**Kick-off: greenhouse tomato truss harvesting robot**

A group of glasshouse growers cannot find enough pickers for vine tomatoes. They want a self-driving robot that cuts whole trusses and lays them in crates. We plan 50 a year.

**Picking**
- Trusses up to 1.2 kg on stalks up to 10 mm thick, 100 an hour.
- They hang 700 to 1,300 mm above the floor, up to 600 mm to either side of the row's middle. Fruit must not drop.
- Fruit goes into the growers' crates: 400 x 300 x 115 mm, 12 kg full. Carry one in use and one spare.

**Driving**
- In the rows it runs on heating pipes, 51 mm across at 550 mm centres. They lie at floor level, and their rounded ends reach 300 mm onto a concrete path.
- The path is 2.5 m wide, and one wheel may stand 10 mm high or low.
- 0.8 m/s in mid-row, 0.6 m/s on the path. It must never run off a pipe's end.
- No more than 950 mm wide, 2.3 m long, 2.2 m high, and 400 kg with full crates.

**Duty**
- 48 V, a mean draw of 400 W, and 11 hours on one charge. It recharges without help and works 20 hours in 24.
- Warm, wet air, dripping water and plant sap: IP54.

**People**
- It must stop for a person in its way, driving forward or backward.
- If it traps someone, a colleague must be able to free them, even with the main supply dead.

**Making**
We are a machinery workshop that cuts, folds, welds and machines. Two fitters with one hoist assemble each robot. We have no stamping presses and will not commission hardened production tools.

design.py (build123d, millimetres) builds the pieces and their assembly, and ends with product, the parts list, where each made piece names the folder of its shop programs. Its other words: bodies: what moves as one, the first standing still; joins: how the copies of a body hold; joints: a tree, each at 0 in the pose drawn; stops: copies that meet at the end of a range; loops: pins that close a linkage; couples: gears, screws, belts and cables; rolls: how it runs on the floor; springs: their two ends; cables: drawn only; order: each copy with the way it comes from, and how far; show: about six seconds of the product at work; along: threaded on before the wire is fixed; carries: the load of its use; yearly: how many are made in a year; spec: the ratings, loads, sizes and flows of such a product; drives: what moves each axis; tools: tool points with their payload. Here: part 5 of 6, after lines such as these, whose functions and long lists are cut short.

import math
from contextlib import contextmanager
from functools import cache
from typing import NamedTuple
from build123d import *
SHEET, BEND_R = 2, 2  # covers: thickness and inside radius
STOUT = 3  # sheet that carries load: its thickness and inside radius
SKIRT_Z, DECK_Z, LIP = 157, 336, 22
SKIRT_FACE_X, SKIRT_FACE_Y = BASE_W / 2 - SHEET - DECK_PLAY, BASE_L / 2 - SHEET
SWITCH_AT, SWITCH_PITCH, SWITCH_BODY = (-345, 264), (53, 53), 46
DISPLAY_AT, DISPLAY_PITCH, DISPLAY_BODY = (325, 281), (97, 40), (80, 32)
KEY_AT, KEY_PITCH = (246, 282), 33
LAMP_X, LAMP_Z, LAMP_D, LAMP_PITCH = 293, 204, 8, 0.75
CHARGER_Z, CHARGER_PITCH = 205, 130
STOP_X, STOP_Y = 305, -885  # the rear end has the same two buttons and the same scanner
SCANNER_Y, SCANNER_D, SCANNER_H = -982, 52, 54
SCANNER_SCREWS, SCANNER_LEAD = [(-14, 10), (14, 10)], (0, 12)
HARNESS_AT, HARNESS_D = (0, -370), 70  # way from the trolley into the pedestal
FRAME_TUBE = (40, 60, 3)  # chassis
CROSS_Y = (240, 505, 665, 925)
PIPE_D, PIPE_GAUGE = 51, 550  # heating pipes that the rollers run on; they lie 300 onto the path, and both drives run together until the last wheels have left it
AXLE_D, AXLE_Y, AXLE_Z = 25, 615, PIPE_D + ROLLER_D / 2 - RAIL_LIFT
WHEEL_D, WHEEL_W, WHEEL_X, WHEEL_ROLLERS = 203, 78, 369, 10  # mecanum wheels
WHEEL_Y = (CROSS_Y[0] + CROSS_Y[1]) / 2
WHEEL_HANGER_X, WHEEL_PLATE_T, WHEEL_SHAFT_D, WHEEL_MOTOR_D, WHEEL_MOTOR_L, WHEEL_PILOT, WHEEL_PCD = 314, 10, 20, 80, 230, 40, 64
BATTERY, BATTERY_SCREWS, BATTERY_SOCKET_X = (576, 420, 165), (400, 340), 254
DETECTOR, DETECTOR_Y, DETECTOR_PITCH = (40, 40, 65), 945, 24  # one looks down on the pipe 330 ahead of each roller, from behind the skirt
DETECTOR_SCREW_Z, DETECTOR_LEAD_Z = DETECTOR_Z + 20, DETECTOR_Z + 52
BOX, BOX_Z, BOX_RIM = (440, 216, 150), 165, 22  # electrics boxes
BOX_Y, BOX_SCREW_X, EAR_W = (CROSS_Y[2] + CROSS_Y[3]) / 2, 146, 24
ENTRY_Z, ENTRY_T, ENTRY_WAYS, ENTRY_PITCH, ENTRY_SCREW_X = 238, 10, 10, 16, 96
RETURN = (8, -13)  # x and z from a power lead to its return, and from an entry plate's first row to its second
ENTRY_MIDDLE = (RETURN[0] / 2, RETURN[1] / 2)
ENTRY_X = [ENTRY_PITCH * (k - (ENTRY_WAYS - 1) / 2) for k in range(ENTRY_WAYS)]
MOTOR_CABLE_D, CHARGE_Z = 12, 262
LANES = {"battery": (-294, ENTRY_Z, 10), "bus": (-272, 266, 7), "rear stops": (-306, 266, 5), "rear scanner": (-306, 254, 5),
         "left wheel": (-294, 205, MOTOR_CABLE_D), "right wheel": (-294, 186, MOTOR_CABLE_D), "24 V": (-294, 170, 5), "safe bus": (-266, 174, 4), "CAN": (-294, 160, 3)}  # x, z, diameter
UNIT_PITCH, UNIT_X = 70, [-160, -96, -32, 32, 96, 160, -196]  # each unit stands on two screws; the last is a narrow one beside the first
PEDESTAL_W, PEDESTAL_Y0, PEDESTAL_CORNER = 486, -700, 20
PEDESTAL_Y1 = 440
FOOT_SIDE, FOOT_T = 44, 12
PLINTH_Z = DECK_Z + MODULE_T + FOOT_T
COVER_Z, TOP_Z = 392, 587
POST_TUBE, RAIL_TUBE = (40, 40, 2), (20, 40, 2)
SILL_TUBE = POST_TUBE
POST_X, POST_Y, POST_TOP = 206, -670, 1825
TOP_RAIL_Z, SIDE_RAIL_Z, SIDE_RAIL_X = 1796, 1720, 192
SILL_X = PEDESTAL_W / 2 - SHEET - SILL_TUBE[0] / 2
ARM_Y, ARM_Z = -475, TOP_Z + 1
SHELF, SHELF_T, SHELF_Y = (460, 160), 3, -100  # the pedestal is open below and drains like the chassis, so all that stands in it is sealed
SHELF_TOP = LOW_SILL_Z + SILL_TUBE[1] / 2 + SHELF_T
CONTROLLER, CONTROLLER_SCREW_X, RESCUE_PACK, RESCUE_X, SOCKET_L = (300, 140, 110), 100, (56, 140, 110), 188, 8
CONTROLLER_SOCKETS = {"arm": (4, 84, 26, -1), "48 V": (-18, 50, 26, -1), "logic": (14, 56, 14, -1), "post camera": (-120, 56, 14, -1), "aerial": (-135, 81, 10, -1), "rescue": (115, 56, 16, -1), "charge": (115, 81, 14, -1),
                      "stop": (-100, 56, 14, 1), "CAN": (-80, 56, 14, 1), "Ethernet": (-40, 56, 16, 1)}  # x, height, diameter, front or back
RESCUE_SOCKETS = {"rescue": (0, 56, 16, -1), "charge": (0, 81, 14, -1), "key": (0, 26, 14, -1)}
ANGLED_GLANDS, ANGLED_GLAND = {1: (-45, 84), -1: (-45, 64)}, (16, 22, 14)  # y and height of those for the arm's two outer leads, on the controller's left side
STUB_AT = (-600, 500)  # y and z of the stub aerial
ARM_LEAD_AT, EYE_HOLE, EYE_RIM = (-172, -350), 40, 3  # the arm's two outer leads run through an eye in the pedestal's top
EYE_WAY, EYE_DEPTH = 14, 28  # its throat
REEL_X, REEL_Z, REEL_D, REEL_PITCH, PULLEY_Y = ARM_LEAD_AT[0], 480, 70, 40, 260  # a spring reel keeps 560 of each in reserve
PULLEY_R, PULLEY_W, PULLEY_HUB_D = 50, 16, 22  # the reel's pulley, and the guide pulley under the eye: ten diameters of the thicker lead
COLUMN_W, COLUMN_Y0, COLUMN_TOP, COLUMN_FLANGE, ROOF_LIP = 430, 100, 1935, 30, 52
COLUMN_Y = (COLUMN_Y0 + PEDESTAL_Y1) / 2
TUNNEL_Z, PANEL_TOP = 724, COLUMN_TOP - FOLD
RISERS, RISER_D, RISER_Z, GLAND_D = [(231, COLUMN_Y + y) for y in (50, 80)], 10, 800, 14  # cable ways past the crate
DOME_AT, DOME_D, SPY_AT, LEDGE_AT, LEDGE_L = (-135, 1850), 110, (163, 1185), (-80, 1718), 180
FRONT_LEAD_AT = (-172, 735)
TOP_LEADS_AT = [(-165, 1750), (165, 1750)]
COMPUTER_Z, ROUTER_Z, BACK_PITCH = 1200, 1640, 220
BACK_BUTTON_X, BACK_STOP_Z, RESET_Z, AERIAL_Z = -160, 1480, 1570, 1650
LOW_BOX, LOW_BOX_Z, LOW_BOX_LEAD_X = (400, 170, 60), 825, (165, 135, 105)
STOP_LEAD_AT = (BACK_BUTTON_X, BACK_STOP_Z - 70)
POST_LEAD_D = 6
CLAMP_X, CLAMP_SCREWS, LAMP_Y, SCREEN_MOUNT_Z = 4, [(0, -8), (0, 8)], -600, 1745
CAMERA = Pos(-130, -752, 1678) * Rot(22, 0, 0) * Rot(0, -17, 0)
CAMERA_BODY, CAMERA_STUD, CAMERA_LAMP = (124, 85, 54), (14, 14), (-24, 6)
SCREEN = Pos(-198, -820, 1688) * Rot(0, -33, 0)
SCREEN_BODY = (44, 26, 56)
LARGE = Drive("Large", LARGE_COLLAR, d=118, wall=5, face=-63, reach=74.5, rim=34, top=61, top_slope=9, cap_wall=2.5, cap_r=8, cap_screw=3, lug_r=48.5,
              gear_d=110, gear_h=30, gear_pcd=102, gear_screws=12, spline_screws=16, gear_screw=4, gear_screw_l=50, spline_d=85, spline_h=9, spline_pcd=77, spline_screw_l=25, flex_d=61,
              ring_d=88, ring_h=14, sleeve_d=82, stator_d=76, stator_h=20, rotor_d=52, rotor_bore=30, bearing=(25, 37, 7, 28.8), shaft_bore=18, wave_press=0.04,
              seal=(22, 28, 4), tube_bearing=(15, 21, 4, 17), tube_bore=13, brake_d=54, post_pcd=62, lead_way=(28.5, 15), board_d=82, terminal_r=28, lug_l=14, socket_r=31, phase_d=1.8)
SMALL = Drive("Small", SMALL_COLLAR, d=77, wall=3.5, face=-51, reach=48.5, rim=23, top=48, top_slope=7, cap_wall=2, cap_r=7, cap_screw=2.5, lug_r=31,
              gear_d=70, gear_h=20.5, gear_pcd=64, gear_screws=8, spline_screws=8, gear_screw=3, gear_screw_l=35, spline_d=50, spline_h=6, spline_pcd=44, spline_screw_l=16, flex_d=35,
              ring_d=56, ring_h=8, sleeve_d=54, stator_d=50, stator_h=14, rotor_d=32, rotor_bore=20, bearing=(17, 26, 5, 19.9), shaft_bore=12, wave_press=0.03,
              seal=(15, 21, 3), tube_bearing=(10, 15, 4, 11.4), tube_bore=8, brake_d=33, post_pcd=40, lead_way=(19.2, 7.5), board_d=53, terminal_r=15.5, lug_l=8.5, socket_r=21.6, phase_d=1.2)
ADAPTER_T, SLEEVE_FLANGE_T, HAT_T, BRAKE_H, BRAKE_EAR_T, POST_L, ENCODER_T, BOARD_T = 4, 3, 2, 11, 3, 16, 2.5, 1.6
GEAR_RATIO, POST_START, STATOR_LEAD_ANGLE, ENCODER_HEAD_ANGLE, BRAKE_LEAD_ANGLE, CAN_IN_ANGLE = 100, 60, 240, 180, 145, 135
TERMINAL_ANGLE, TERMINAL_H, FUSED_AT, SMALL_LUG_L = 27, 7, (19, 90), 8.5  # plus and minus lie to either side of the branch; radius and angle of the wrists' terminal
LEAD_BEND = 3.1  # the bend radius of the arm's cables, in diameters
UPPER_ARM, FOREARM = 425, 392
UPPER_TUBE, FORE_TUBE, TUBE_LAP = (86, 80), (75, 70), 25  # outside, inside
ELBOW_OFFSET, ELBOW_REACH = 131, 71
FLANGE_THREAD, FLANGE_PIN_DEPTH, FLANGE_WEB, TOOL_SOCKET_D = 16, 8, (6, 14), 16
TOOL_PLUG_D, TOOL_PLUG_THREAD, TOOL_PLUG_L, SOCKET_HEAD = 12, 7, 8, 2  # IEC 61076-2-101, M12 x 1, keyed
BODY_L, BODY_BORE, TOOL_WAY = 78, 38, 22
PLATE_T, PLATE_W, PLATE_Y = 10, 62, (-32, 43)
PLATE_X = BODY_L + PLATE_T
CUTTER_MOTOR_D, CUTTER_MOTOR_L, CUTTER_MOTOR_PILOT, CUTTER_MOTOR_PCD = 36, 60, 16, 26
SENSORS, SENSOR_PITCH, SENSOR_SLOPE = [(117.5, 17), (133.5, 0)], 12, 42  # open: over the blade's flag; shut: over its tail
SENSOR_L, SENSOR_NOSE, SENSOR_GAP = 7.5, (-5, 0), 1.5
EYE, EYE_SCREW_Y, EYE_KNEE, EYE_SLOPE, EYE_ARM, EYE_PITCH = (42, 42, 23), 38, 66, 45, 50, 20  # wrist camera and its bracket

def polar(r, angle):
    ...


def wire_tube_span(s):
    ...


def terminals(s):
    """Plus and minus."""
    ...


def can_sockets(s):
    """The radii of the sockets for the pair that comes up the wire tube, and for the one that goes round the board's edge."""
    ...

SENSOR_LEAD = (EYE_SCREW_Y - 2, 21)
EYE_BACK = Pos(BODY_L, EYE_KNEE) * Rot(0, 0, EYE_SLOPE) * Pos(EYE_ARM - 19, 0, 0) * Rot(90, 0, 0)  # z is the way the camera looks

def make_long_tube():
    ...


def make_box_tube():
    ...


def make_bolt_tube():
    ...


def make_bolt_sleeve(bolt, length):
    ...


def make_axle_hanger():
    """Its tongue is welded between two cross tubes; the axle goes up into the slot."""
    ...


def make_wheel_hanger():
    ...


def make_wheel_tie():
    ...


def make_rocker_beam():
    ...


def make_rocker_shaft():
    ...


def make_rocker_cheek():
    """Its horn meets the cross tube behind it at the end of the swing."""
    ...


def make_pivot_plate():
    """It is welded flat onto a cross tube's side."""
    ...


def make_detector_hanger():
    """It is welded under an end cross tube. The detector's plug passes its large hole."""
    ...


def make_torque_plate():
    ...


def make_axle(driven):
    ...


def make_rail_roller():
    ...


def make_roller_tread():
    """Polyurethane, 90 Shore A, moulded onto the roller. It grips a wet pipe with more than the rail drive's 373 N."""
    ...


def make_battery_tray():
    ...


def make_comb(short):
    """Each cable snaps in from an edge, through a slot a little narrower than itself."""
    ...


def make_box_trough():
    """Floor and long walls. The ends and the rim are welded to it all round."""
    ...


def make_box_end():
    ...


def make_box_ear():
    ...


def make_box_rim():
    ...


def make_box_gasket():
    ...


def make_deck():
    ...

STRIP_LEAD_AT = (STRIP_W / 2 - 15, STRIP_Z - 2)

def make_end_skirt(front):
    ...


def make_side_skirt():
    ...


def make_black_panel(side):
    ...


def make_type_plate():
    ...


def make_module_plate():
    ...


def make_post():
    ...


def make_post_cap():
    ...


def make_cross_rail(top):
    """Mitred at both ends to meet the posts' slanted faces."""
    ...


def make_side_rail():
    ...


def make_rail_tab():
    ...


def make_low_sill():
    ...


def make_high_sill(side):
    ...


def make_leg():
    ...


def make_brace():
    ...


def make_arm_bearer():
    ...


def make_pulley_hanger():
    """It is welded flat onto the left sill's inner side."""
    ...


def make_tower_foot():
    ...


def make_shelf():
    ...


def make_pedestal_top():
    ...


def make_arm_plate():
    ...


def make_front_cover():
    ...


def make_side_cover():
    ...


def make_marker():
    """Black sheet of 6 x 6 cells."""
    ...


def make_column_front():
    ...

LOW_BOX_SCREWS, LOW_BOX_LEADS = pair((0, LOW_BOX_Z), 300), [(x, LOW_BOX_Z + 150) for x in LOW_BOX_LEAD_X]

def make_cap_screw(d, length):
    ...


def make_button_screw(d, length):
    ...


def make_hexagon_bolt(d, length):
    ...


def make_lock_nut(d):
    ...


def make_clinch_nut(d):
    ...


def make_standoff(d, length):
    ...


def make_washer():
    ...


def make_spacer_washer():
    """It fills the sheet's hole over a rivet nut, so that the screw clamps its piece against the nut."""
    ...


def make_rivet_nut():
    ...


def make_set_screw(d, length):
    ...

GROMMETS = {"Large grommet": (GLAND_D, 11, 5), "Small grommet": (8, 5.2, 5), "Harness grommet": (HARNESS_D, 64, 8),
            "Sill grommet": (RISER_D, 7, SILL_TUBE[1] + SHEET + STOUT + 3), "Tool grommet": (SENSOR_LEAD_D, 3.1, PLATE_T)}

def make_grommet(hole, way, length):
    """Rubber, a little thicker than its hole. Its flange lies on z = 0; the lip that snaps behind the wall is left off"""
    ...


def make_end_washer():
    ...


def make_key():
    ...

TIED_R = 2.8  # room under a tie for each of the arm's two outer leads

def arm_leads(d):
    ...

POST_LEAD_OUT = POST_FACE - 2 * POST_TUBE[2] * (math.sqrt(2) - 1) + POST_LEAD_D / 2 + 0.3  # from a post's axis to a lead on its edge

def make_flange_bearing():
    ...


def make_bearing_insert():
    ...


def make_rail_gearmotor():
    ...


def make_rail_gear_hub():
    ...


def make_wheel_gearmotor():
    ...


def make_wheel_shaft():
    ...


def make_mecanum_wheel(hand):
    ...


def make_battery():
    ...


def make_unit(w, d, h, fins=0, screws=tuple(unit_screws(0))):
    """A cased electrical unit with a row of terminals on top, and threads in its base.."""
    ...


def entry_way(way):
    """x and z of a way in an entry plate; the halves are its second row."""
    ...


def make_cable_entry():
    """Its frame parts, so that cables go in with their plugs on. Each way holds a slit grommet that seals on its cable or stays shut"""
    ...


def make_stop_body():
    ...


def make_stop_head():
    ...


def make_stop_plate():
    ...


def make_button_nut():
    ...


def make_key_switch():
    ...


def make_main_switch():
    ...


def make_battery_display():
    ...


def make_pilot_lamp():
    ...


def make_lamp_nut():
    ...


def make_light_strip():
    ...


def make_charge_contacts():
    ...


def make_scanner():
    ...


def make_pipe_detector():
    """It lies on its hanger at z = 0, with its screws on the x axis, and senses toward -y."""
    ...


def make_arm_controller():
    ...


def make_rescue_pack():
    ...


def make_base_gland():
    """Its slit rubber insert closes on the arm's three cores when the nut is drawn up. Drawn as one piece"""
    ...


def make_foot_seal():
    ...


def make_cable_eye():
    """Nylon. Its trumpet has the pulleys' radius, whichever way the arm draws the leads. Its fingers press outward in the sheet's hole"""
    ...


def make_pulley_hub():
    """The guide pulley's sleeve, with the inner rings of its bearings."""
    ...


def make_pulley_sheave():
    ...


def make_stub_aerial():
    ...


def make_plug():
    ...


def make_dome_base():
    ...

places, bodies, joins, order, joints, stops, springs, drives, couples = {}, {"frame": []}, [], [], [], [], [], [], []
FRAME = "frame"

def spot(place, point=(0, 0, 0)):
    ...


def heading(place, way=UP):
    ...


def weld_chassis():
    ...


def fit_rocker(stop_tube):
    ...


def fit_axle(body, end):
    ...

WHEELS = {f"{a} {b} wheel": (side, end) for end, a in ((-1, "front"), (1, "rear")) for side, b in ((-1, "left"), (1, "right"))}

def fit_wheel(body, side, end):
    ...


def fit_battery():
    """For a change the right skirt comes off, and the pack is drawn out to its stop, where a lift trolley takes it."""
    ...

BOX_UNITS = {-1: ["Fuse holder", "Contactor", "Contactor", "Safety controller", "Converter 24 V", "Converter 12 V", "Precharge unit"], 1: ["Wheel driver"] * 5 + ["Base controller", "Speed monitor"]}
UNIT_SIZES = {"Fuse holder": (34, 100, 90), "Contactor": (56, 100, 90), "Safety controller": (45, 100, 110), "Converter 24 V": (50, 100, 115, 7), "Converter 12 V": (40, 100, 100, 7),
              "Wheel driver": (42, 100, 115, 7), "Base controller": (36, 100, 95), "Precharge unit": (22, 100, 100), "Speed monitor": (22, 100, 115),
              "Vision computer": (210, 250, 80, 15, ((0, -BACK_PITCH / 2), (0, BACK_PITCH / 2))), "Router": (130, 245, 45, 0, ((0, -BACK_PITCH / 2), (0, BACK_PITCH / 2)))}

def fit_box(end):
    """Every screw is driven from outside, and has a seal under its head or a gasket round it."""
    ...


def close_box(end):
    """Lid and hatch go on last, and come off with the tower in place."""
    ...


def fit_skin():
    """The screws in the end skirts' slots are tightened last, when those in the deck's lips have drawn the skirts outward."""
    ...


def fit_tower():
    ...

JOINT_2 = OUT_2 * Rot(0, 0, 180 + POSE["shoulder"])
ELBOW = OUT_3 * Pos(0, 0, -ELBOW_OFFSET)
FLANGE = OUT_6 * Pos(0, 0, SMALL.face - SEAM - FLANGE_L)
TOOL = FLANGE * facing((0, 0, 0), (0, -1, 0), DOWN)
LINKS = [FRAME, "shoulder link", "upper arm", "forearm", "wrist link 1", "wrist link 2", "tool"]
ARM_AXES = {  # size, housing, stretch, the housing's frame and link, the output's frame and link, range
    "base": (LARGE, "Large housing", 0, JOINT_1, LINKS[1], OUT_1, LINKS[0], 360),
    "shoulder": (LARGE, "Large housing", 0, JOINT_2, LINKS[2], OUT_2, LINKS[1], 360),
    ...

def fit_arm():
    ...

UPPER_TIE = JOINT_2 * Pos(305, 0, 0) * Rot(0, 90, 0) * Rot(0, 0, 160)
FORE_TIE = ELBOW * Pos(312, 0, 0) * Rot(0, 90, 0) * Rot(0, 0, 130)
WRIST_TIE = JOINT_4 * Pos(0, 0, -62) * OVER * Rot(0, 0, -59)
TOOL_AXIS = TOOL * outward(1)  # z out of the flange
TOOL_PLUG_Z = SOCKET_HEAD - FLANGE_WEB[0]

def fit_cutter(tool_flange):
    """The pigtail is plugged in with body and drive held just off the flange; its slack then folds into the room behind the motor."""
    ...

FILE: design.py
fit_rocker(weld_chassis()[CROSS_Y[1]])
fit_axle("front axle", -1)
fit_axle("rail axle", 1)
for wheel, (wheel_side, wheel_end) in WHEELS.items():
    fit_wheel(wheel, wheel_side, wheel_end)
fit_battery()
fit_box(-1)
fit_box(1)
fit_skin()
fit_tower()
close_box(-1)
close_box(1)
cutter_loop = fit_cutter(fit_arm())


# Supply rails
#   48 V, 60 A: battery (120 Ah) > 60 A fuse > main switch > two two-pole contactors in series > drive bus and arm controller; plus and minus are single cores of 16 and 10 mm2.
#     Precharge: the first contactor closes without load; the precharge relay then bridges the second through 4.7 ohm (11 A into about 13 mF), and the second closes when the bus is within 2 V, after 0.5 s.
#   48 V, 8 A: rescue pack, with cells of its own > the arm controller's rescue input. A diode there keeps it off the main feed, so it never reaches the drive bus.
#   48 V, 15 A: from behind the main switch > second fuse > both converters, and the battery display.
#   48 V, 85 A: charge contacts > 2 x 25 mm2, held in four combs > 100 A fuse at the battery's charge port, which its management keeps dead until the charger answers.
#   24 V, 12 A, fused outputs: converter > safety controller and its two scanners, speed monitor, base controller, contactor and relay coils, the arm controller's logic (and from there the rescue pack's charger),
#     computer, router, work light, light strips, pilot lamps, pipe detectors. No stop cuts it, so CAN gateway, wrist camera and limit sensors stay on.
#   12 V, 8 A: converter > junction box > tower cameras and spot lamps.
#   Nothing is over 60 V, so no metal needs an earth. A cable that has no black return beside it holds both its cores.
# Loads, their drivers and their cables
#   Four wheel motors and the rail motor, each with brake and encoder: one 30 A servo driver each on the drive bus; one hybrid cable each (12 mm, 3 x 2.5 mm2), stripped to its cores in the box.
#   Arm: the controller gives and limits 25 A. Two cores of 4 mm2 run through the hollow shafts to the elbow; at each board the ring lugs that come and go share one 50 A screw terminal,
#   so no board carries another large joint's current. Behind a 10 A fuse on the elbow's board, 2 x 0.75 mm2 feed the wrists (3 A each) and the cutter. A CAN pair goes with them.
#   Lugs and plugs pass the wire tubes, and the stators' plugs the sleeves, as they come from the harness maker.
#   Each joint's motor (14 A or 3 A peak) and brake: the bridge and the brake output of its own board, by leads round the board's edge; the encoder head is soldered under that board.
#   Cutter motor: its built-in driver is the last node of the chain, and its pigtail plugs into the tool flange's socket. Wrist camera and limit sensors: two leads tied along the arm to the arm controller.
#   Five stop buttons, the reset button, the key switch and both scanners' field outputs: two channels to the safety controller. A scanner stops the drivers and the arm and holds them still, powered.
#   A stop button stops them and then opens both contactors; all brakes close without current.
#   Rescue: held in its third position, the key opens the stop circuit and, by a lead of its own, switches the rescue pack on. That feeds the arm alone, its logic too, whatever has become of contactors, fuses
#   and battery: the arm lifts its brakes, bears its own weight, yields to a hand and opens the cutter. The five wheel brakes have levers.
#   Before each start, with the main switch off and the key held, every arm joint and the cutter move a little on that pack alone. If one fails, the arm controller keeps the robot off.
#   Pipe detectors: the front two to the safety controller, the rear two to the speed monitor, which is its extension on a safe bus and reads the rail motor's encoder.
#   It allows 0.85 m/s only in the middle of a row of known length, and 0.5 m/s elsewhere. With 355 kg and 0.1 s of delay the robot stops from 0.5 m/s in 169 mm at the rated 28 N m,
#   and from 0.85 m/s in 232 mm at the rear rollers' grip; the detectors look 330 ahead.
#   Dome and column camera: PoE from the router. Tower cameras: by the junction box to the computer. Computer: Ethernet to the router and the arm controller; CAN from there to the base controller and the drivers.
cables = []


def cable(d, *path, finish="black rubber", r=None):
    """A cable along points, with its corners rounded. A body's name holds for the points that follow it."""
    body, owners, points = FRAME, [], []
    for item in path:
        if isinstance(item, str):
            body = item
        else:
            owners.append(body)
            points.append(Vector(*item))
    legs = [b - a for a, b in zip(points, points[1:])]
    ways = [leg.normalized() for leg in legs]
    halves = [0, *(math.radians(a.get_angle(b)) / 2 for a, b in zip(ways, ways[1:])), 0]
    wanted = [(r or 4 * d) * math.tan(half) for half in halves]
    shares = [min(1, leg.length / (a + b + 1e-9)) for leg, a, b in zip(legs, wanted, wanted[1:])]
    marks = [(owners[0], points[0], ways[0])]
    for k in range(1, len(points) - 1):
        cut, come, go = wanted[k] * min(shares[k - 1 : k + 1]), ways[k - 1], ways[k]
        marks.append((owners[k], points[k] - come * cut, come))
        if halves[k] > 0.4:
            marks.append((owners[k], points[k] + (go - come).normalized() * cut * math.tan(halves[k] / 2), (come + go).normalized()))
        marks.append((owners[k], points[k] + go * cut, go))
    marks.append((owners[-1], points[-1], ways[-1]))
    marks = marks[:1] + [mark for before, mark in zip(marks, marks[1:]) if (mark[1] - before[1]).length > 0.2]
    cables.append({"d": d, "finish": finish, "through": [[owner, [round(v, 2) for v in point], [round(v, 4) for v in way]] for owner, point, way in marks]})


def on(place, *points):
    return [spot(place, point) for point in points]


# ---- inside the arm
def stack(axis):
    return ARM_AXES[axis][3] * Pos(0, 0, -ARM_AXES[axis][2])


CORES = {"plus": (60, 1, "red rubber"), "minus": (-60, -1, "black rubber"), "CAN": (180, 0, "blue rubber")}  # angle in a wire tube, side, colour
HEAVY_CORE, LIGHT_CORE, CAN_D, PLUG_H = 3.4, 1.8, 2, 2.2


def in_bundle(core, d, turned=0):
    return polar(0.6 * d + 0.25, CORES[core][0] + turned)


def landing(s, core, toward, fused=False):
    """The last corner of a core on a board and its end, at a ring lug or a plug; it comes from a point."""
    top, inner = s.board_z + BOARD_T, math.hypot(*toward) < s.tube_d
    if core == "CAN":
        at, length, z = polar(can_sockets(s)[not inner], CAN_IN_ANGLE * inner), 4, top + PLUG_H
    elif fused and core == "plus":
        at, length, z = polar(*FUSED_AT), SMALL_LUG_L, top + TERMINAL_H
    else:
        at, length, z = terminals(s)[core == "minus"], s.lug_l, top + TERMINAL_H + 1.5 * inner
    return [(*toward, z), (*tuple(Vector(at) + (Vector(toward) - Vector(at)).normalized() * length)[:2], z)]


def from_output(axis, core, d):
    """Up the wire tube, where the cores twist with the joint, to the board."""
    s, _, _, shell, link, out, out_link, _ = ARM_AXES[axis]
    twist, z0, z1 = math.degrees(math.atan2(*heading(shell.inverse() * out, (1, 0, 0))[1::-1])), wire_tube_span(s)[0] + 2, s.board_z - 25
    rising = [(*in_bundle(core, d, twist * (1 - k / 3)), z0 + (z1 - z0) * k / 3) for k in range(4)]
    return [out_link, *on(stack(axis), rising[0]), link, *on(stack(axis), *rising[1:], *landing(s, core, in_bundle(core, d), axis == "elbow"))]


def to_branch(axis, core, d):
    """From the board round its edge into the branch."""
    s, _, stretch, shell, link, *_ = ARM_AXES[axis]
    gap = (s.d / 2 - s.wall - 1.3 * d, CORES[core][1] * 1.3 * d)
    corner, end = landing(s, core, gap)
    drop = (s.reach, gap[1], corner[2] - stretch) if stretch else (*gap, 0)
    return [link, *on(stack(axis), end, corner), *on(shell, drop)]


def backward(path):
    """The same path from its other end."""
    owned, body = [], FRAME
    for item in path:
        if isinstance(item, str):
            body = item
        else:
            owned.append((body, item))
    return [item for pair_ in owned[::-1] for item in pair_]


def pigtail(core):
    """From the tool's plug to the cutter motor's tail, with a fold of slack."""
    back, tail = TOOL_PLUG_Z + TOOL_PLUG_L, BODY_L - CUTTER_MOTOR_L
    fold = [(3, 0, back), (3, 0, back + 7), (18, 20, back + 7), (18, 75, back + 7), (7, 115, back + 7), (7, 115, tail)]  # radius, angle, height
    return ["tool", *on(TOOL_AXIS, *[(*polar(r, CORES[core][0] + angle), z) for r, angle, z in fold])]


def at_socket(name, out=0, aside=(0, 0), pack=False):
    """A point in line with a socket of the arm controller or the rescue pack, so far out from its face."""
    x, z, _, face = (RESCUE_SOCKETS if pack else CONTROLLER_SOCKETS)[name]
    return x + RESCUE_X * pack + aside[0], SHELF_Y + face * (CONTROLLER[1] / 2 + SOCKET_L + out), SHELF_TOP + z + aside[1]


for core, (_, side, colour) in CORES.items():
    heavy, light, (x, y) = HEAVY_CORE, LIGHT_CORE, in_bundle(core, HEAVY_CORE)
    for d, *path in (
        (heavy, *[at_socket("arm", out, (8 * side, 0)) for out in (0, 240)], (x, ARM_Y + y, at_socket("arm")[2]), *from_output("base", core, heavy)),
        (heavy, *to_branch("base", core, heavy), *from_output("shoulder", core, heavy)),
        (heavy, *to_branch("shoulder", core, heavy), *on(JOINT_2, (UPPER_ARM / 2, 0, 4 * side)), *backward(to_branch("elbow", core, heavy))),
        (light, *backward(from_output("elbow", core, light)), *on(ELBOW, (0, 3 * side, 30), (30, 3 * side, 0), (ELBOW_REACH + 40, 3 * side, 0)), *backward(to_branch("wrist 1", core, light))),
        (light, *backward(from_output("wrist 1", core, light)), *backward(to_branch("wrist 2", core, light))),
        (light, *backward(from_output("wrist 2", core, light)), *backward(to_branch("wrist 3", core, light))),
        (light, *backward(from_output("wrist 3", core, light)), *on(FLANGE, (*in_bundle(core, light), FLANGE_WEB[0] + 15))),
        (light, *pigtail(core)),
    ):
        d = CAN_D if core == "CAN" else d
        cable(d, *path, finish=colour, r=LEAD_BEND * d)
MOTOR_PLUGS = {LARGE: (LARGE.socket_r + 16.6, (2, 5), 3), SMALL: (SMALL.socket_r + 5.7, (1,), 1.5)}  # the radius of a plug's back, the heights of its rows, its pitch; a large motor has two cores a phase
for axis, (s, _, _, _, link, *_) in ARM_AXES.items():
    (back, rows, pitch), d, top = MOTOR_PLUGS[s], s.phase_d, s.board_z + BOARD_T
    for k, row in enumerate(rows):
        r, out, under = sum(s.lead_way) - s.lead_way[1] * 0.75 + 1.1 * d * (k - len(rows) + 1.3), back + LEAD_BEND * d, top + rows[0] - 2 * LEAD_BEND * d - 2.5 * k
        for y in (-pitch, 0, pitch):
            narrow, wide = y * 1.1 * d / pitch, y * (1 + 0.6 * k) + k
            cable(d, link, *on(stack(axis) * Rot(0, 0, STATOR_LEAD_ANGLE), (r, narrow, s.stator_z + s.stator_h + 3), (r, narrow, under), (out, wide, under), (out, wide, top + row), (back, y, top + row)), finish="orange rubber", r=LEAD_BEND * d)
    x, z, back = s.brake_d / 2, s.end + BRAKE_H / 2, can_sockets(s)[1] + 4
    cable(1.6, link, *on(stack(axis) * Rot(0, 0, BRAKE_LEAD_ANGLE), (x, 0, z), (back + 5, 0, z), (back + 5, 0, top + PLUG_H), (back, 0, top + PLUG_H)), finish="red rubber", r=5)


# ---- outside the arm
def tied(place, d, side):
    return on(place, *[(*arm_leads(d)[side > 0][:2], z) for z in (-25, 0, 25)])


def along_arm(d, side, wrist_loop, tool_end):
    """From the controller round the reel's pulley, under the guide pulley, where drips fall off, up through the eye and along the arm."""
    (x, y), low, high = (REEL_X + side * TIED_R, ARM_LEAD_AT[1]), REEL_Z - PULLEY_R, REEL_Z + PULLEY_R
    gland_y, gland_z = SHELF_Y + ANGLED_GLANDS[side][0] + ANGLED_GLAND[1] / 2, SHELF_TOP + ANGLED_GLANDS[side][1]
    aside = lambda *points: [(px + side * 4, py - side * 1, pz - side * 2) for px, py, pz in points]
    cable(d, (x, gland_y, gland_z), (x, gland_y + 20, gland_z), (x, PULLEY_Y - 20, high), (x, PULLEY_Y + PULLEY_R, high), (x, PULLEY_Y + PULLEY_R, low), (x, y, low), (x, y, TOP_Z - EYE_DEPTH), (x, y, TOP_Z + 6),
          *aside((-105, -345, 655), (-20, -325, 700)), LINKS[2], *aside((8, -290, 820), (2, -300, 900)), *tied(UPPER_TIE, UPPER_TUBE[0], side),
          LINKS[3], *aside((-95, -205, 1005), (-180, -235, 1040), (-190, -275, 1125), (-95, -350, 1205)), *tied(FORE_TIE, FORE_TUBE[0], side), *wrist_loop, *tied(WRIST_TIE, SMALL.d, -side),
          LINKS[4], *aside((106, -443, 1326), (160, -405, 1285), (212, -440, 1250)), LINKS[5], *aside((200, -492, 1215), (165, -505, 1135), (130 + 4 * side, -505, 1040), (176, -490, 1008 + 4 * side), (172, -485, 1110), (200, -490, 1160)),
          "tool", *tool_end, r=PULLEY_R)


along_arm(5, 1, [(-20, -495, 1315), (-62, -545, 1335), (-5, -570, 1335)], on(TOOL, (15, 20, 45), (70, 70, 50)) + on(TOOL * EYE_BACK, (0, 52, 11), (0, EYE[1] / 2, 11)))
SENSOR_SIDES = [on(TOOL * Pos(*at, (PLATE_W - SENSOR_L) / 2) * Rot(0, 0, SENSOR_SLOPE), (0, 22, 0), (0, 4, 0), (0, -4, 0)) for at in SENSORS]
along_arm(3, -1, [(-48, -515, 1275), (-32, -560, 1325), (20, -550, 1362)], on(TOOL, (10, 14, 42), (45, *SENSOR_LEAD), (PLATE_X + 2, *SENSOR_LEAD), (PLATE_X + 13, *SENSOR_LEAD)) + SENSOR_SIDES[0][1:2])
cable(3, "tool", SENSOR_SIDES[0][2], SENSOR_SIDES[1][1])


# ---- trolley
def from_unit(end, wall, way, unit, shift=0):
    """From a unit's face to one way of the entry plate in a box's inner (-1) or outer wall. Leads for the second row pass under the first's."""
    x0, (x1, z1) = UNIT_X[unit] + shift, entry_way(way)
    y0, room = BOX_Y + wall * UNIT_SIZES["Contactor"][1] / 2, (BOX[1] - UNIT_SIZES["Contactor"][1]) / 2 - SHEET
    z0 = z1 if z1 == ENTRY_Z else z1 + RETURN[1]
    lead = min(room / 2, (room**2 + (x1 - x0) ** 2 + (z1 - z0) ** 2) / (4 * room))
    return [(x, end * (y0 + wall * y), z) for x, y, z in ((x0, 0, z0), (x0, lead, z0), (x1, room - lead, z1))]


def front_outer(way, unit, y, *rest, shift=0):
    return [*from_unit(-1, 1, way, unit, shift), (ENTRY_X[way], y, ENTRY_Z), *rest]


def in_lane(name, *ys):
    x, z, _ = LANES[name]
    return [(x, y, z) for y in ys]


def over_rocker(way, x, y):
    """From the rear box forward to y, between the rocker and the cross tubes."""
    return [(entry_way(way)[0], AXLE_Y + 15, entry_way(way)[1]), (x, CROSS_Y[1] + 40, ROCKER_WAY_Z), (x, y, ROCKER_WAY_Z)]


def motor_cable(way, unit, *path, shift=0):
    gland = (ENTRY_X[way], BOX_Y - BOX[1] / 2 + SHEET, ENTRY_Z)
    cable(8, *from_unit(1, -1, way, unit, shift), gland, finish="orange rubber")
    cable(MOTOR_CABLE_D, gland, *path, finish="orange rubber")


def into_wheel(side, end, reach):
    """Onto a wheel motor's plug, which looks up and to the rear."""
    axis = Pos(side * (WHEEL_HANGER_X - WHEEL_MOTOR_L + 20), end * WHEEL_Y, WHEEL_D / 2)
    return on(axis, *[(0, *polar(r, 40)) for r in (reach, WHEEL_MOTOR_D / 2 - 6)])


def twin(d, *path):
    """A red power lead, and its black return beside it, which ends on the same faces."""
    cable(d, *path, finish=RED)
    shift, points = Vector(RETURN[0], 0, RETURN[1]), [Vector(p) for p in path]
    back = [p + shift for p in points]
    for k, beside in ((0, 1), (-1, -2)):
        way = (points[k] - points[beside]).normalized()
        back[k] -= way * way.dot(shift)
    cable(d, *[tuple(p) for p in back])


def up_harness(x_entry, x, y, z, lift=16):
    level = ENTRY_Z + lift
    return [(x_entry, HARNESS_AT[1] - 190, ENTRY_Z), (x_entry, HARNESS_AT[1] - 120, level), (x, HARNESS_AT[1] + y - 45, level), (x, HARNESS_AT[1] + y, level), (x, HARNESS_AT[1] + y, z)]


def link_over(end, first, second, d, y=0, finish="red rubber"):
    """A loop from one unit's terminals to another's."""
    sizes = [UNIT_SIZES[BOX_UNITS[end][k]] for k in (first, second)]
    tops, xs = [BOX_Z + SHEET + size[2] for size in sizes], (UNIT_X[first] + min(6, sizes[0][0] / 8), UNIT_X[second] - 6)
    y, z = end * BOX_Y + y, max(tops) + 3.2 * d + 4 * (abs(second - first) > 1)
    cable(d, (xs[0], y, tops[0]), (xs[0], y, z), (xs[1], y, z), (xs[1], y, tops[1]), finish=finish)


PANEL_Y, LANE_X, ROCKER_WAY_Z, RED = -SKIRT_FACE_Y - SHEET, LANES["battery"][0], 254, "red rubber"
twin(8, *from_unit(-1, -1, 0, 0), (ENTRY_X[0], -290, ENTRY_Z), *in_lane("battery", -290, -12), (-BATTERY_SOCKET_X, -12, ENTRY_Z))
CHARGE_LEAD = (-ENTRY_MIDDLE[0], CHARGER_Z - ENTRY_MIDDLE[1])
twin(10, (CHARGE_LEAD[0], SKIRT_FACE_Y, CHARGE_LEAD[1]), (CHARGE_LEAD[0], 955, CHARGE_LEAD[1]), (LANE_X, 955, CHARGE_Z), (LANE_X, 335, CHARGE_Z), *in_lane("battery", 260, 12), (-BATTERY_SOCKET_X, 12, ENTRY_Z))
for way, y in ((0, -966), (1, -980)):
    cable(8, *front_outer(way, way, y, (SWITCH_AT[0] + 90, y, SWITCH_AT[1]), (SWITCH_AT[0] + SWITCH_BODY / 2, y, SWITCH_AT[1])), finish=RED)
for first, second, d, y in ((1, 2, 8, 0), (0, 1, 5, 0), (0, 4, 6, 30), (4, 5, 6, 0)):  # plus through the contactors; switched plus to the second fuse, and on to the converters
    link_over(-1, first, second, d, y)
for first, second, d, y, finish in ((0, 1, 8, 14, "black rubber"), (1, 2, 8, 14, "black rubber"), (1, 3, 3, -35, "blue rubber"), (2, 3, 3, -25, "blue rubber"), (3, 4, 3, -25, "blue rubber")):  # minus; both coils; 24 V
    link_over(-1, first, second, d, y, finish)
for second, d, y, finish in ((1, 4, -9, RED), (2, 4, -17, RED), (3, 3, 39, "blue rubber")):  # precharge: both poles from behind the first contactor, and to behind the second; its coil
    link_over(-1, 6, second, d, y, finish)
for driver in range(4):
    link_over(1, driver, driver + 1, 6)
    link_over(1, driver, driver + 1, 6, 14, "black rubber")
for driver in range(5):  # CAN and safe torque off
    link_over(1, driver, driver + 1, 4, -25, "blue rubber")
twin(7, *from_unit(1, -1, 2, 2, -14), *over_rocker(2, -135, 280), *in_lane("bus", 265, -265), (ENTRY_X[1], -265, ENTRY_Z), *from_unit(-1, -1, 1, 2, -20)[::-1])
ARM_FEED = at_socket("48 V", aside=(-ENTRY_MIDDLE[0], -ENTRY_MIDDLE[1]))
twin(7, *from_unit(-1, -1, 2, 2, 2), *up_harness(ENTRY_X[2], ARM_FEED[0], -10, ARM_FEED[2]), ARM_FEED)
LOGIC_FEED = at_socket("logic")
cable(5, *from_unit(-1, -1, 6, 4, -20), *up_harness(ENTRY_X[6], LOGIC_FEED[0], 12, LOGIC_FEED[2], 24), LOGIC_FEED, finish="blue rubber")  # 24 V to the arm controller, which no stop cuts
for name, d, finish in (("rescue", 6, RED), ("charge", 4, "blue rubber")):  # the rescue pack's 48 V to the arm controller; 24 V from there to its charger
    cable(d, at_socket(name), at_socket(name, 30), at_socket(name, 30, pack=True), at_socket(name, pack=True), finish=finish)
KEY_LEAD, KEY_LEAD_Z = at_socket("key", pack=True), ENTRY_Z + 10
cable(4, (KEY_AT[0], -976, KEY_AT[1] - 10), (KEY_AT[0], -976, KEY_LEAD_Z), (236, -CROSS_Y[3], KEY_LEAD_Z), (236, HARNESS_AT[1] - 70, KEY_LEAD_Z), (8, HARNESS_AT[1] + 24, KEY_LEAD_Z), (8, HARNESS_AT[1] + 24, KEY_LEAD[2]),
      at_socket("key", 70, pack=True), KEY_LEAD, finish="yellow rubber")  # the key's third contact, straight to the rescue pack

cable(5, *from_unit(1, -1, 7.5, 5, -10), *over_rocker(7.5, 82, 332), (82, 332, LANES["24 V"][1]), *in_lane("24 V", 332, -322), (ENTRY_X[8], -322, LANES["24 V"][1]), (ENTRY_X[8], -322, ENTRY_Z),
      *from_unit(-1, -1, 8, 4, 10)[::-1])  # 24 V and stop signal to the rear box
motor_cable(0, 0, *over_rocker(0, -165, 305), *in_lane("left wheel", 285, -300), *into_wheel(-1, -1, 95))
motor_cable(1, 1, *over_rocker(1, -150, 322), (-150, 305, 165), *in_lane("right wheel", 275, -275), *into_wheel(1, -1, 127))
for side, way, unit in ((-1, 3, 2), (1, 9, 4)):
    plug = into_wheel(side, 1, 88)
    motor_cable(way, unit, *over_rocker(way, *plug[0][:2]), "rocker", *plug, shift=8 * (side < 0))
motor_cable(5, 3, (ENTRY_X[5], CROSS_Y[1] + 15, ENTRY_Z), (ENTRY_X[5], CROSS_Y[1] + 15, AXLE_Z + 42))
for end, unit, apart in ((-1, 3, 12), (1, 6, 5)):
    for side, way in ((-1, 0.5), (1, 9.5)):
        (x, z), y = entry_way(way), end * DETECTOR_Y
        cable(4, *from_unit(end, 1, way, unit, apart * side), (x, y, z), (side * BOX[0] / 2, y, DETECTOR_LEAD_Z), (side * (PIPE_GAUGE - DETECTOR[1]) / 2, y, DETECTOR_LEAD_Z))
cable(4, *from_unit(1, -1, 6.5, 6), *over_rocker(6.5, 72, 323), (72, 323, LANES["safe bus"][1]), *in_lane("safe bus", 323, -312), (ENTRY_X[5], -312, LANES["safe bus"][1]), (ENTRY_X[5], -312, ENTRY_Z),
      *from_unit(-1, -1, 5, 3, 16)[::-1], finish="yellow rubber")  # the speed monitor's supply and safe bus
link_over(1, 6, 3, 4, 30, "yellow rubber")  # the rail motor's encoder, and its driver's torque-off input


def to_rear(lane, way, y, shift):
    """From the safety controller across the front, and back along the left side."""
    x, z = entry_way(way)
    return [*from_unit(-1, -1, way, 3, shift), (x, -AXLE_Y, z), (x, -CROSS_Y[1] - 40, z - 20), (x, y, z - 20), (-200, y, z - 20), *in_lane(lane, y)]


BUTTON_FOOT_Z, SCANNER_LEAD_Y = DECK_Z - 41, -SCANNER_Y - SCANNER_LEAD[1]
cable(5, *to_rear("rear stops", 5.5, -455, -6), *in_lane("rear stops", -STOP_Y), (LANES["rear stops"][0], -STOP_Y, BUTTON_FOOT_Z))
cable(5, (10 - STOP_X, -STOP_Y, BUTTON_FOOT_Z + 10), (-240, -STOP_Y, BUTTON_FOOT_Z + 10), (-240, -STOP_Y, 195), (-240, 930, 195), (236, 930, 195), (236, -STOP_Y, 195), (STOP_X, -STOP_Y, 195), (STOP_X, -STOP_Y, BUTTON_FOOT_Z))
cable(5, *to_rear("rear scanner", 6.5, -435, 8), *in_lane("rear scanner", SCANNER_LEAD_Y), (-220, SCANNER_LEAD_Y, ENTRY_Z + 60), (0, SCANNER_LEAD_Y, ENTRY_Z + 60), (0, SCANNER_LEAD_Y, DECK_Z))
for side, way, y in ((-1, 3, -948), (1, 6, -936)):
    cable(5, *front_outer(way, 3, y, (ENTRY_X[way], y, LAMP_Z - 14), (side * 236, y, LAMP_Z - 14), (side * 236, STOP_Y, LAMP_Z - 14), (side * STOP_X, STOP_Y, LAMP_Z - 14), (side * STOP_X, STOP_Y, BUTTON_FOOT_Z), shift=side * 14))
cable(5, *front_outer(4, 3, -SCANNER_LEAD_Y, (0, -SCANNER_LEAD_Y, ENTRY_Z + 60), (0, -SCANNER_LEAD_Y, DECK_Z), shift=-5))
cable(4, *front_outer(5, 3, -976, (KEY_AT[0] - 50, -976, KEY_AT[1]), (KEY_AT[0] - 10, -976, KEY_AT[1]), shift=5))
cable(3, *front_outer(7, 4, -960, (STRIP_LEAD_AT[0], -960, STRIP_LEAD_AT[1]), (STRIP_LEAD_AT[0], -SKIRT_FACE_Y, STRIP_LEAD_AT[1]), shift=-12))
cable(3, *from_unit(1, 1, 9, 5), (ENTRY_X[9], 975, ENTRY_Z), (-STRIP_LEAD_AT[0], 975, STRIP_LEAD_AT[1]), (-STRIP_LEAD_AT[0], SKIRT_FACE_Y, STRIP_LEAD_AT[1]))
cable(3, *front_outer(8, 4, -987, (DISPLAY_AT[0], -987, ENTRY_Z), (DISPLAY_AT[0], -987, DISPLAY_AT[1] - DISPLAY_BODY[1] / 2)))
for side, way, unit in ((-1, 2, 2), (1, 9, 4)):
    cable(3, *front_outer(way, unit, -970, (ENTRY_X[way], -970, LAMP_Z), (side * LAMP_X, -970, LAMP_Z), (side * LAMP_X, PANEL_Y + 18, LAMP_Z), shift=12))

# ---- tower
GAP_Z, BACK_Y, SHOW_Y = PLINTH_Z - FOOT_T / 2, PEDESTAL_Y1, COLUMN_Y0 + STOUT


def up_riser(side, k, z):
    """Along the pedestal, up through the sill, past the crate and into the column."""
    x, y = side * RISERS[k][0], RISERS[k][1]
    return [(side * (40 + 20 * k), y, z), (x, y, z + 50), (x, y, TOP_Z - 60), (x, y, TOP_Z + 30), (x + side * 12, y, RISER_Z - 60), (x + side * 12, y, RISER_Z)]


def service_loop(way, y, out, high, name):
    """Spare length lies beside the pedestal, so that the tower can be lifted off its trolley."""
    x, end = -SILL_X, at_socket(name)
    return [(-8 - 12 * way, HARNESS_AT[1] + 22, GAP_Z + 32), (-110, y, GAP_Z + 26), (x + 60, y, GAP_Z), (x - 35, y, GAP_Z), (-out, y + 20, GAP_Z + 4), (-out + 5, y + 120, high), (x - 45, y + 210, high - 30),
            (-out + 20, y + 330, GAP_Z + 4), (x - 35, y + 350, GAP_Z), (x + 60, y + 350, GAP_Z), (end[0], y + 390, GAP_Z + 40), (end[0], y + 390, end[2]), end]


cable(3, *from_unit(-1, -1, 3, 3, -14), *up_harness(ENTRY_X[3], -8, 22, DECK_Z + 5), *service_loop(0, -330, 325, 480, "stop"), r=30)  # stop signal to the arm controller
cable(3, *from_unit(1, -1, 8.5, 5, 8), *over_rocker(8.5, 91, 341), (91, 341, LANES["CAN"][1]), *in_lane("CAN", 341, -334), (-20, -334, LANES["CAN"][1]), (-20, HARNESS_AT[1] + 22, ENTRY_Z),
      (-20, HARNESS_AT[1] + 22, DECK_Z + 5), *service_loop(1, -315, 300, 440, "CAN"), r=30)  # CAN
COMPUTER_FOOT, ROUTER_FOOT, ROUTER_X = COMPUTER_Z - UNIT_SIZES["Vision computer"][1] / 2, ROUTER_Z - UNIT_SIZES["Router"][1] / 2, UNIT_SIZES["Router"][0] / 2
cable(6, *from_unit(-1, -1, 7, 4, -10), *up_harness(ENTRY_X[7], 6, 2, 370), (40, -280, 370), *up_riser(1, 0, 370), (60, RISERS[0][1], RISER_Z), (60, BACK_Y - 40, RISER_Z + 120), (60, BACK_Y - 40, COMPUTER_FOOT), finish=RED)
LOW_BOX_GLANDS = [[(x, BACK_Y - 30, z), (x, BACK_Y + SHEET + LOW_BOX[2] / 2, z), (x, BACK_Y + SHEET + LOW_BOX[2] / 2, LOW_BOX_Z + LOW_BOX[1] / 2 + 20)] for x, z in LOW_BOX_LEADS]
cable(5, *from_unit(-1, -1, 9, 5), *up_harness(ENTRY_X[9], 22, -12, 380), (60, -280, 380), *up_riser(1, 1, 380), (LOW_BOX_LEAD_X[0], RISERS[1][1], RISER_Z), (LOW_BOX_LEAD_X[0], BACK_Y - 30, RISER_Z + 80), *LOW_BOX_GLANDS[0], finish=RED)
cable(5, at_socket("Ethernet"), at_socket("Ethernet", 170), *up_riser(-1, 0, 378), (-60, RISERS[0][1], RISER_Z), (-60, BACK_Y - 40, RISER_Z + 120), (-60, BACK_Y - 40, COMPUTER_FOOT))
cable(5, *from_unit(-1, -1, 4, 3, -5), *up_harness(ENTRY_X[4], 0, -20, 385), (-60, -280, 385), *up_riser(-1, 1, 370), (-120, RISERS[1][1], RISER_Z), (-5, RISERS[1][1], LOW_BOX_Z), (-5, BACK_Y + SHEET, LOW_BOX_Z))
cable(5, (BACK_BUTTON_X, BACK_Y + SHEET + LOW_BOX[2] / 2, LOW_BOX_Z + LOW_BOX[1] / 2 + 20), (BACK_BUTTON_X, BACK_Y + SHEET + LOW_BOX[2] / 2, STOP_LEAD_AT[1]), (BACK_BUTTON_X, BACK_Y - 28, STOP_LEAD_AT[1]),
      (BACK_BUTTON_X, BACK_Y - 28, BACK_STOP_Z - 10))
cable(4, (BACK_BUTTON_X, BACK_Y - 25, BACK_STOP_Z + 10), (BACK_BUTTON_X, BACK_Y - 25, RESET_Z - 10))
cable(4, (BACK_BUTTON_X, BACK_Y - 14, AERIAL_Z), (BACK_BUTTON_X, BACK_Y - 32, AERIAL_Z), (-ROUTER_X, BACK_Y - 32, AERIAL_Z))
for x in (-30, 30):  # supply and Ethernet
    cable(5, (x, BACK_Y - 20, 2 * COMPUTER_Z - COMPUTER_FOOT), (x, BACK_Y - 20, ROUTER_FOOT))
for x, (u, z), d in ((-20, DOME_AT, 5), (0, LEDGE_AT, 4)):
    cable(d, (x, BACK_Y - 45, ROUTER_Z + 60), (x, BACK_Y - 100, ROUTER_Z + 60), (u, SHOW_Y + 80, z), (u, SHOW_Y, z))
cable(3, (20, BACK_Y - 45, ROUTER_Z - 60), (20, COLUMN_Y, ROUTER_Z - 60), (FRONT_LEAD_AT[0], SHOW_Y + 40, TUNNEL_Z + 100), (FRONT_LEAD_AT[0], SHOW_Y + 40, FRONT_LEAD_AT[1]), (FRONT_LEAD_AT[0], SHOW_Y - 16, FRONT_LEAD_AT[1]),
      (SPY_AT[0] - 52, SHOW_Y - 18, SPY_AT[1] - 20), (SPY_AT[0] - 30, SHOW_Y - 18, SPY_AT[1]), finish="grey rubber")


def over_rail(side, gland):
    """From the junction box up the column, out at its top and forward on a side rail."""
    (x, z), rail = TOP_LEADS_AT[side > 0], (side * SIDE_RAIL_X, SIDE_RAIL_Z + RAIL_TUBE[1] / 2 + 2.6)
    return [*LOW_BOX_GLANDS[gland][::-1], (140 + 10 * side, BACK_Y - 110, LOW_BOX_Z + 220), (140 + 10 * side, BACK_Y - 110, z), (x, SHOW_Y + 60, z), (x, SHOW_Y - 40, z), (rail[0], SHOW_Y - 140, rail[1]), (rail[0], LAMP_Y + 60, rail[1])]


LAMP_X_IN = SIDE_RAIL_X - RAIL_TUBE[0] / 2 - 14
cable(5, *over_rail(1, 1), (LAMP_X_IN, LAMP_Y + 15, SIDE_RAIL_Z + 45), (LAMP_X_IN, LAMP_Y, SIDE_RAIL_Z + 12), finish="yellow rubber")
cable(5, *over_rail(-1, 2), (-150, LAMP_Y, SIDE_RAIL_Z + 28), *on(CAMERA, (-10, CAMERA_BODY[1] / 2 + 40, 8), (-10, CAMERA_BODY[1] / 2, 8)), finish="blue rubber")
cable(3, *on(CAMERA, (-30, -CAMERA_BODY[1] / 2, 0), (-30, -CAMERA_BODY[1] / 2 - 20, 0)), *on(SCREEN, (SCREEN_BODY[0] / 2 + 22, 0, -12), (SCREEN_BODY[0] / 2, 0, -12)))
LAMP_SIDE = CAMERA_BODY[0] / 2 + 14
cable(3, *on(CAMERA, (40, -CAMERA_BODY[1] / 2, CAMERA_LAMP[1]), (40, -56, CAMERA_LAMP[1]), (LAMP_SIDE, -56, CAMERA_LAMP[1]), (LAMP_SIDE, CAMERA_LAMP[0] - 12, CAMERA_LAMP[1])))
cable(5, (3, BACK_Y + SHEET, LOW_BOX_Z), (3, BACK_Y - 40, LOW_BOX_Z), (3, BACK_Y - 40, COMPUTER_FOOT), finish="blue rubber")
POST_SOCKET, AERIAL_SOCKET = at_socket("post camera"), at_socket("aerial")
POST_LEAD_X, COVER_LEAD_X = -POST_X - POST_LEAD_OUT, -PEDESTAL_W / 2 - POST_LEAD_D / 2 - 0.3
cable(POST_LEAD_D, *on(SCREEN, (0, 0, -SCREEN_BODY[2] / 2), (0, 0, -SCREEN_BODY[2] / 2 - 40)), (POST_LEAD_X, POST_Y, 1540), (POST_LEAD_X, POST_Y, TOP_Z + 90), (COVER_LEAD_X, -580, TOP_Z + 20), (COVER_LEAD_X, -580, COVER_Z + 10),
      (COVER_LEAD_X - 18, -580, GAP_Z + 25), (COVER_LEAD_X - 18, -580, GAP_Z), (POST_SOCKET[0], -580, GAP_Z), (POST_SOCKET[0], -580, POST_SOCKET[2]), POST_SOCKET)
cable(3, (12 - PEDESTAL_W / 2, *STUB_AT), (AERIAL_SOCKET[0], *STUB_AT), (AERIAL_SOCKET[0], -520, AERIAL_SOCKET[2]), AERIAL_SOCKET)

if __name__ == "__main__":
    assembly = Compound(children=[
        *[place * make_long_tube() for place in places["Long tube"]],  # Long tube
        *[place * make_bolt_tube() for place in places["Bolt tube"]],  # Bolt tube
        *[place * make_box_tube() for place in places["Box tube"]],  # Box tube
        *[place * make_bolt_sleeve(10, FRAME_TUBE[1]) for place in places["Frame sleeve"]],  # Frame sleeve
        *[place * make_axle_hanger() for place in places["Axle hanger"]],  # Axle hanger
        *[place * make_detector_hanger() for place in places["Detector hanger"]],  # Detector hanger
        *[place * make_wheel_hanger() for place in places["Wheel hanger"]],  # Wheel hanger
        *[place * make_wheel_tie() for place in places["Wheel tie"]],  # Wheel tie
        *[place * make_pivot_plate() for place in places["Pivot plate"]],  # Pivot plate
        *[place * make_torque_plate() for place in places["Torque plate"]],  # Torque plate
        *[place * make_rivet_nut() for place in places["Rivet nut"]],  # Rivet nut
        *[place * make_rocker_beam() for place in places["Rocker beam"]],  # Rocker beam
        *[place * make_rocker_shaft() for place in places["Rocker shaft"]],  # Rocker shaft
        *[place * make_rocker_cheek() for place in places["Rocker cheek"]],  # Rocker cheek
        *[place * make_axle(False) for place in places["Idle axle"]],  # Idle axle
        *[place * make_flange_bearing() for place in places["Flange bearing"]],  # Flange bearing
        *[place * make_bearing_insert() for place in places["Bearing insert"]],  # Bearing insert
        *[place * make_set_screw(6, 6) for place in places["Set screw M6x6"]],  # Set screw M6x6
        *[place * make_hexagon_bolt(14, 40) for place in places["Hexagon bolt M14x40"]],  # Hexagon bolt M14x40
        *[place * make_lock_nut(14) for place in places["Lock nut M14"]],  # Lock nut M14
        *[place * make_key() for place in places["Key"]],  # Key
        *[place * make_rail_roller() for place in places["Rail roller"]],  # Rail roller
        *[place * make_roller_tread() for place in places["Roller tread"]],  # Roller tread
        *[place * make_end_washer() for place in places["End washer"]],  # End washer
        *[place * make_cap_screw(8, 20) for place in places["Cap screw M8x20"]],  # Cap screw M8x20
        *[place * make_axle(True) for place in places["Driven axle"]],  # Driven axle
        *[place * make_rail_gearmotor() for place in places["Rail gearmotor"]],  # Rail gearmotor
        *[place * make_rail_gear_hub() for place in places["Rail gear hub"]],  # Rail gear hub
        *[place * make_wheel_gearmotor() for place in places["Wheel gearmotor"]],  # Wheel gearmotor
        *[place * make_wheel_shaft() for place in places["Wheel shaft"]],  # Wheel shaft
        *[place * make_button_screw(6, 20) for place in places["Button screw M6x20"]],  # Button screw M6x20
        *[place * make_mecanum_wheel(1) for place in places["Right-hand wheel"]],  # Right-hand wheel
        *[place * make_hexagon_bolt(8, 20) for place in places["Hexagon bolt M8x20"]],  # Hexagon bolt M8x20
        *[place * make_mecanum_wheel(-1) for place in places["Left-hand wheel"]],  # Left-hand wheel
        *[place * make_battery_tray() for place in places["Battery tray"]],  # Battery tray
        *[place * make_pipe_detector() for place in places["Pipe detector"]],  # Pipe detector
        *[place * make_button_screw(4, 10) for place in places["Button screw M4x10"]],  # Button screw M4x10
        *[place * make_button_screw(5, 16) for place in places["Button screw M5x16"]],  # Button screw M5x16
        *[place * make_comb(False) for place in places["Cable comb"]],  # Cable comb
        *[place * make_comb(True) for place in places["Lead comb"]],  # Lead comb
        *[place * make_battery() for place in places["Battery"]],  # Battery
        *[place * make_cap_screw(8, 16) for place in places["Cap screw M8x16"]],  # Cap screw M8x16
        *[place * make_box_trough() for place in places["Box trough"]],  # Box trough
        *[place * make_box_ear() for place in places["Box ear"]],  # Box ear
        *[place * make_box_end() for place in places["Box end"]],  # Box end
        *[place * make_box_rim() for place in places["Box rim"]],  # Box rim
        *[place * make_standoff(4, 10) for place in places["Standoff M4x10"]],  # Standoff M4x10
        *[place * make_cable_entry() for place in places["Cable entry"]],  # Cable entry
        *[place * make_button_screw(4, 10) for place in places["Sealing screw M4x10"]],  # Sealing screw M4x10
        *[place * make_unit(*UNIT_SIZES["Fuse holder"]) for place in places["Fuse holder"]],  # Fuse holder
        *[place * make_unit(*UNIT_SIZES["Contactor"]) for place in places["Contactor"]],  # Contactor
        *[place * make_unit(*UNIT_SIZES["Safety controller"]) for place in places["Safety controller"]],  # Safety controller
        *[place * make_unit(*UNIT_SIZES["Converter 24 V"]) for place in places["Converter 24 V"]],  # Converter 24 V
        *[place * make_unit(*UNIT_SIZES["Converter 12 V"]) for place in places["Converter 12 V"]],  # Converter 12 V
        *[place * make_box_gasket() for place in places["Box gasket"]],  # Box gasket
        *[place * make_unit(*UNIT_SIZES["Wheel driver"]) for place in places["Wheel driver"]],  # Wheel driver
        *[place * make_unit(*UNIT_SIZES["Base controller"]) for place in places["Base controller"]],  # Base controller
        *[place * make_unit(*UNIT_SIZES["Precharge unit"]) for place in places["Precharge unit"]],  # Precharge unit
        *[place * make_unit(*UNIT_SIZES["Speed monitor"]) for place in places["Speed monitor"]],  # Speed monitor
        *[place * make_end_skirt(True) for place in places["Front skirt"]],  # Front skirt
        *[place * make_clinch_nut(5) for place in places["Clinch nut M5"]],  # Clinch nut M5
        *[place * make_light_strip() for place in places["Light strip"]],  # Light strip
        *[place * make_clinch_nut(4) for place in places["Clinch nut M4"]],  # Clinch nut M4
        *[place * make_type_plate() for place in places["Type plate"]],  # Type plate
        *[place * make_black_panel(-1) for place in places["Left panel"]],  # Left panel
        *[place * make_pilot_lamp() for place in places["Pilot lamp"]],  # Pilot lamp
        *[place * make_lamp_nut() for place in places["Lamp nut"]],  # Lamp nut
        *[place * make_main_switch() for place in places["Main switch"]],  # Main switch
        *[place * make_button_screw(4, 12) for place in places["Button screw M4x12"]],  # Button screw M4x12
        *[place * make_black_panel(1) for place in places["Right panel"]],  # Right panel
        *[place * make_battery_display() for place in places["Battery display"]],  # Battery display
        *[place * make_key_switch() for place in places["Key switch"]],  # Key switch
        *[place * make_button_nut() for place in places["Button nut"]],  # Button nut
        *[place * make_end_skirt(False) for place in places["Rear skirt"]],  # Rear skirt
        *[place * make_charge_contacts() for place in places["Charge contacts"]],  # Charge contacts
        *[place * make_button_screw(5, 10) for place in places["Button screw M5x10"]],  # Button screw M5x10
        *[place * make_side_skirt() for place in places["Side skirt"]],  # Side skirt
        *[place * make_deck() for place in places["Deck"]],  # Deck
        *[place * make_stop_plate() for place in places["Stop plate"]],  # Stop plate
        *[place * make_stop_body() for place in places["Stop body"]],  # Stop body
        *[place * make_stop_head() for place in places["Stop head"]],  # Stop head
        *[place * make_scanner() for place in places["Scanner"]],  # Scanner
        *[place * make_button_screw(3, 8) for place in places["Button screw M3x8"]],  # Button screw M3x8
        *[place * make_module_plate() for place in places["Module plate"]],  # Module plate
        *[place * make_grommet(*GROMMETS["Harness grommet"]) for place in places["Harness grommet"]],  # Harness grommet
        *[place * make_post() for place in places["Post"]],  # Post
        *[place * make_tower_foot() for place in places["Tower foot"]],  # Tower foot
        *[place * make_post_cap() for place in places["Post cap"]],  # Post cap
        *[place * make_cross_rail(False) for place in places["Front rail"]],  # Front rail
        *[place * make_low_sill() for place in places["Low sill"]],  # Low sill
        *[place * make_leg() for place in places["Leg"]],  # Leg
        *[place * make_high_sill(-1) for place in places["Left sill"]],  # Left sill
        *[place * make_high_sill(1) for place in places["Right sill"]],  # Right sill
        *[place * make_shelf() for place in places["Shelf"]],  # Shelf
        *[place * make_brace() for place in places["Brace"]],  # Brace
        *[place * make_arm_bearer() for place in places["Arm bearer"]],  # Arm bearer
        *[place * make_bolt_sleeve(8, SILL_TUBE[1]) for place in places["Bearer sleeve"]],  # Bearer sleeve
        *[place * make_pedestal_top() for place in places["Pedestal top"]],  # Pedestal top
        *[place * make_cross_rail(True) for place in places["Top rail"]],  # Top rail
        *[place * make_side_rail() for place in places["Side rail"]],  # Side rail
        *[place * make_rail_tab() for place in places["Rail tab"]],  # Rail tab
        *[place * make_grommet(*GROMMETS["Large grommet"]) for place in places["Large grommet"]],  # Large grommet
        *[place * make_cable_eye() for place in places["Cable eye"]],  # Cable eye
        *[place * make_plug() for place in places["Plug"]],  # Plug
        *[place * make_spacer_washer() for place in places["Spacer washer"]],  # Spacer washer
        *[place * make_arm_controller() for place in places["Arm controller"]],  # Arm controller
        *[place * make_rescue_pack() for place in places["Rescue pack"]],  # Rescue pack
        *[place * make_pulley_hanger() for place in places["Pulley hanger"]],  # Pulley hanger
        *[place * make_pulley_hub() for place in places["Pulley hub"]],  # Pulley hub
        *[place * make_pulley_sheave() for place in places["Pulley sheave"]],  # Pulley sheave
        *[place * make_cap_screw(8, 50) for place in places["Cap screw M8x50"]],  # Cap screw M8x50
        *[place * make_base_gland() for place in places["Base gland"]],  # Base gland
        *[place * make_foot_seal() for place in places["Foot seal"]],  # Foot seal
        *[place * make_arm_plate() for place in places["Arm plate"]],  # Arm plate
        *[place * make_cap_screw(8, 65) for place in places["Cap screw M8x65"]],  # Cap screw M8x65
        *[place * make_lock_nut(8) for place in places["Lock nut M8"]],  # Lock nut M8
        *[place * make_washer() for place in places["Washer M10"]],  # Washer M10
        *[place * make_hexagon_bolt(10, 80) for place in places["Hexagon bolt M10x80"]],  # Hexagon bolt M10x80
        *[place * make_front_cover() for place in places["Front cover"]],  # Front cover
        *[place * make_marker() for place in places["Marker"]],  # Marker
        *[place * make_stub_aerial() for place in places["Stub aerial"]],  # Stub aerial
        *[place * make_side_cover() for place in places["Side cover"]],  # Side cover
        *[place * make_column_front() for place in places["Column front"]],  # Column front
        *[place * make_dome_base() for place in places["Dome base"]],  # Dome base
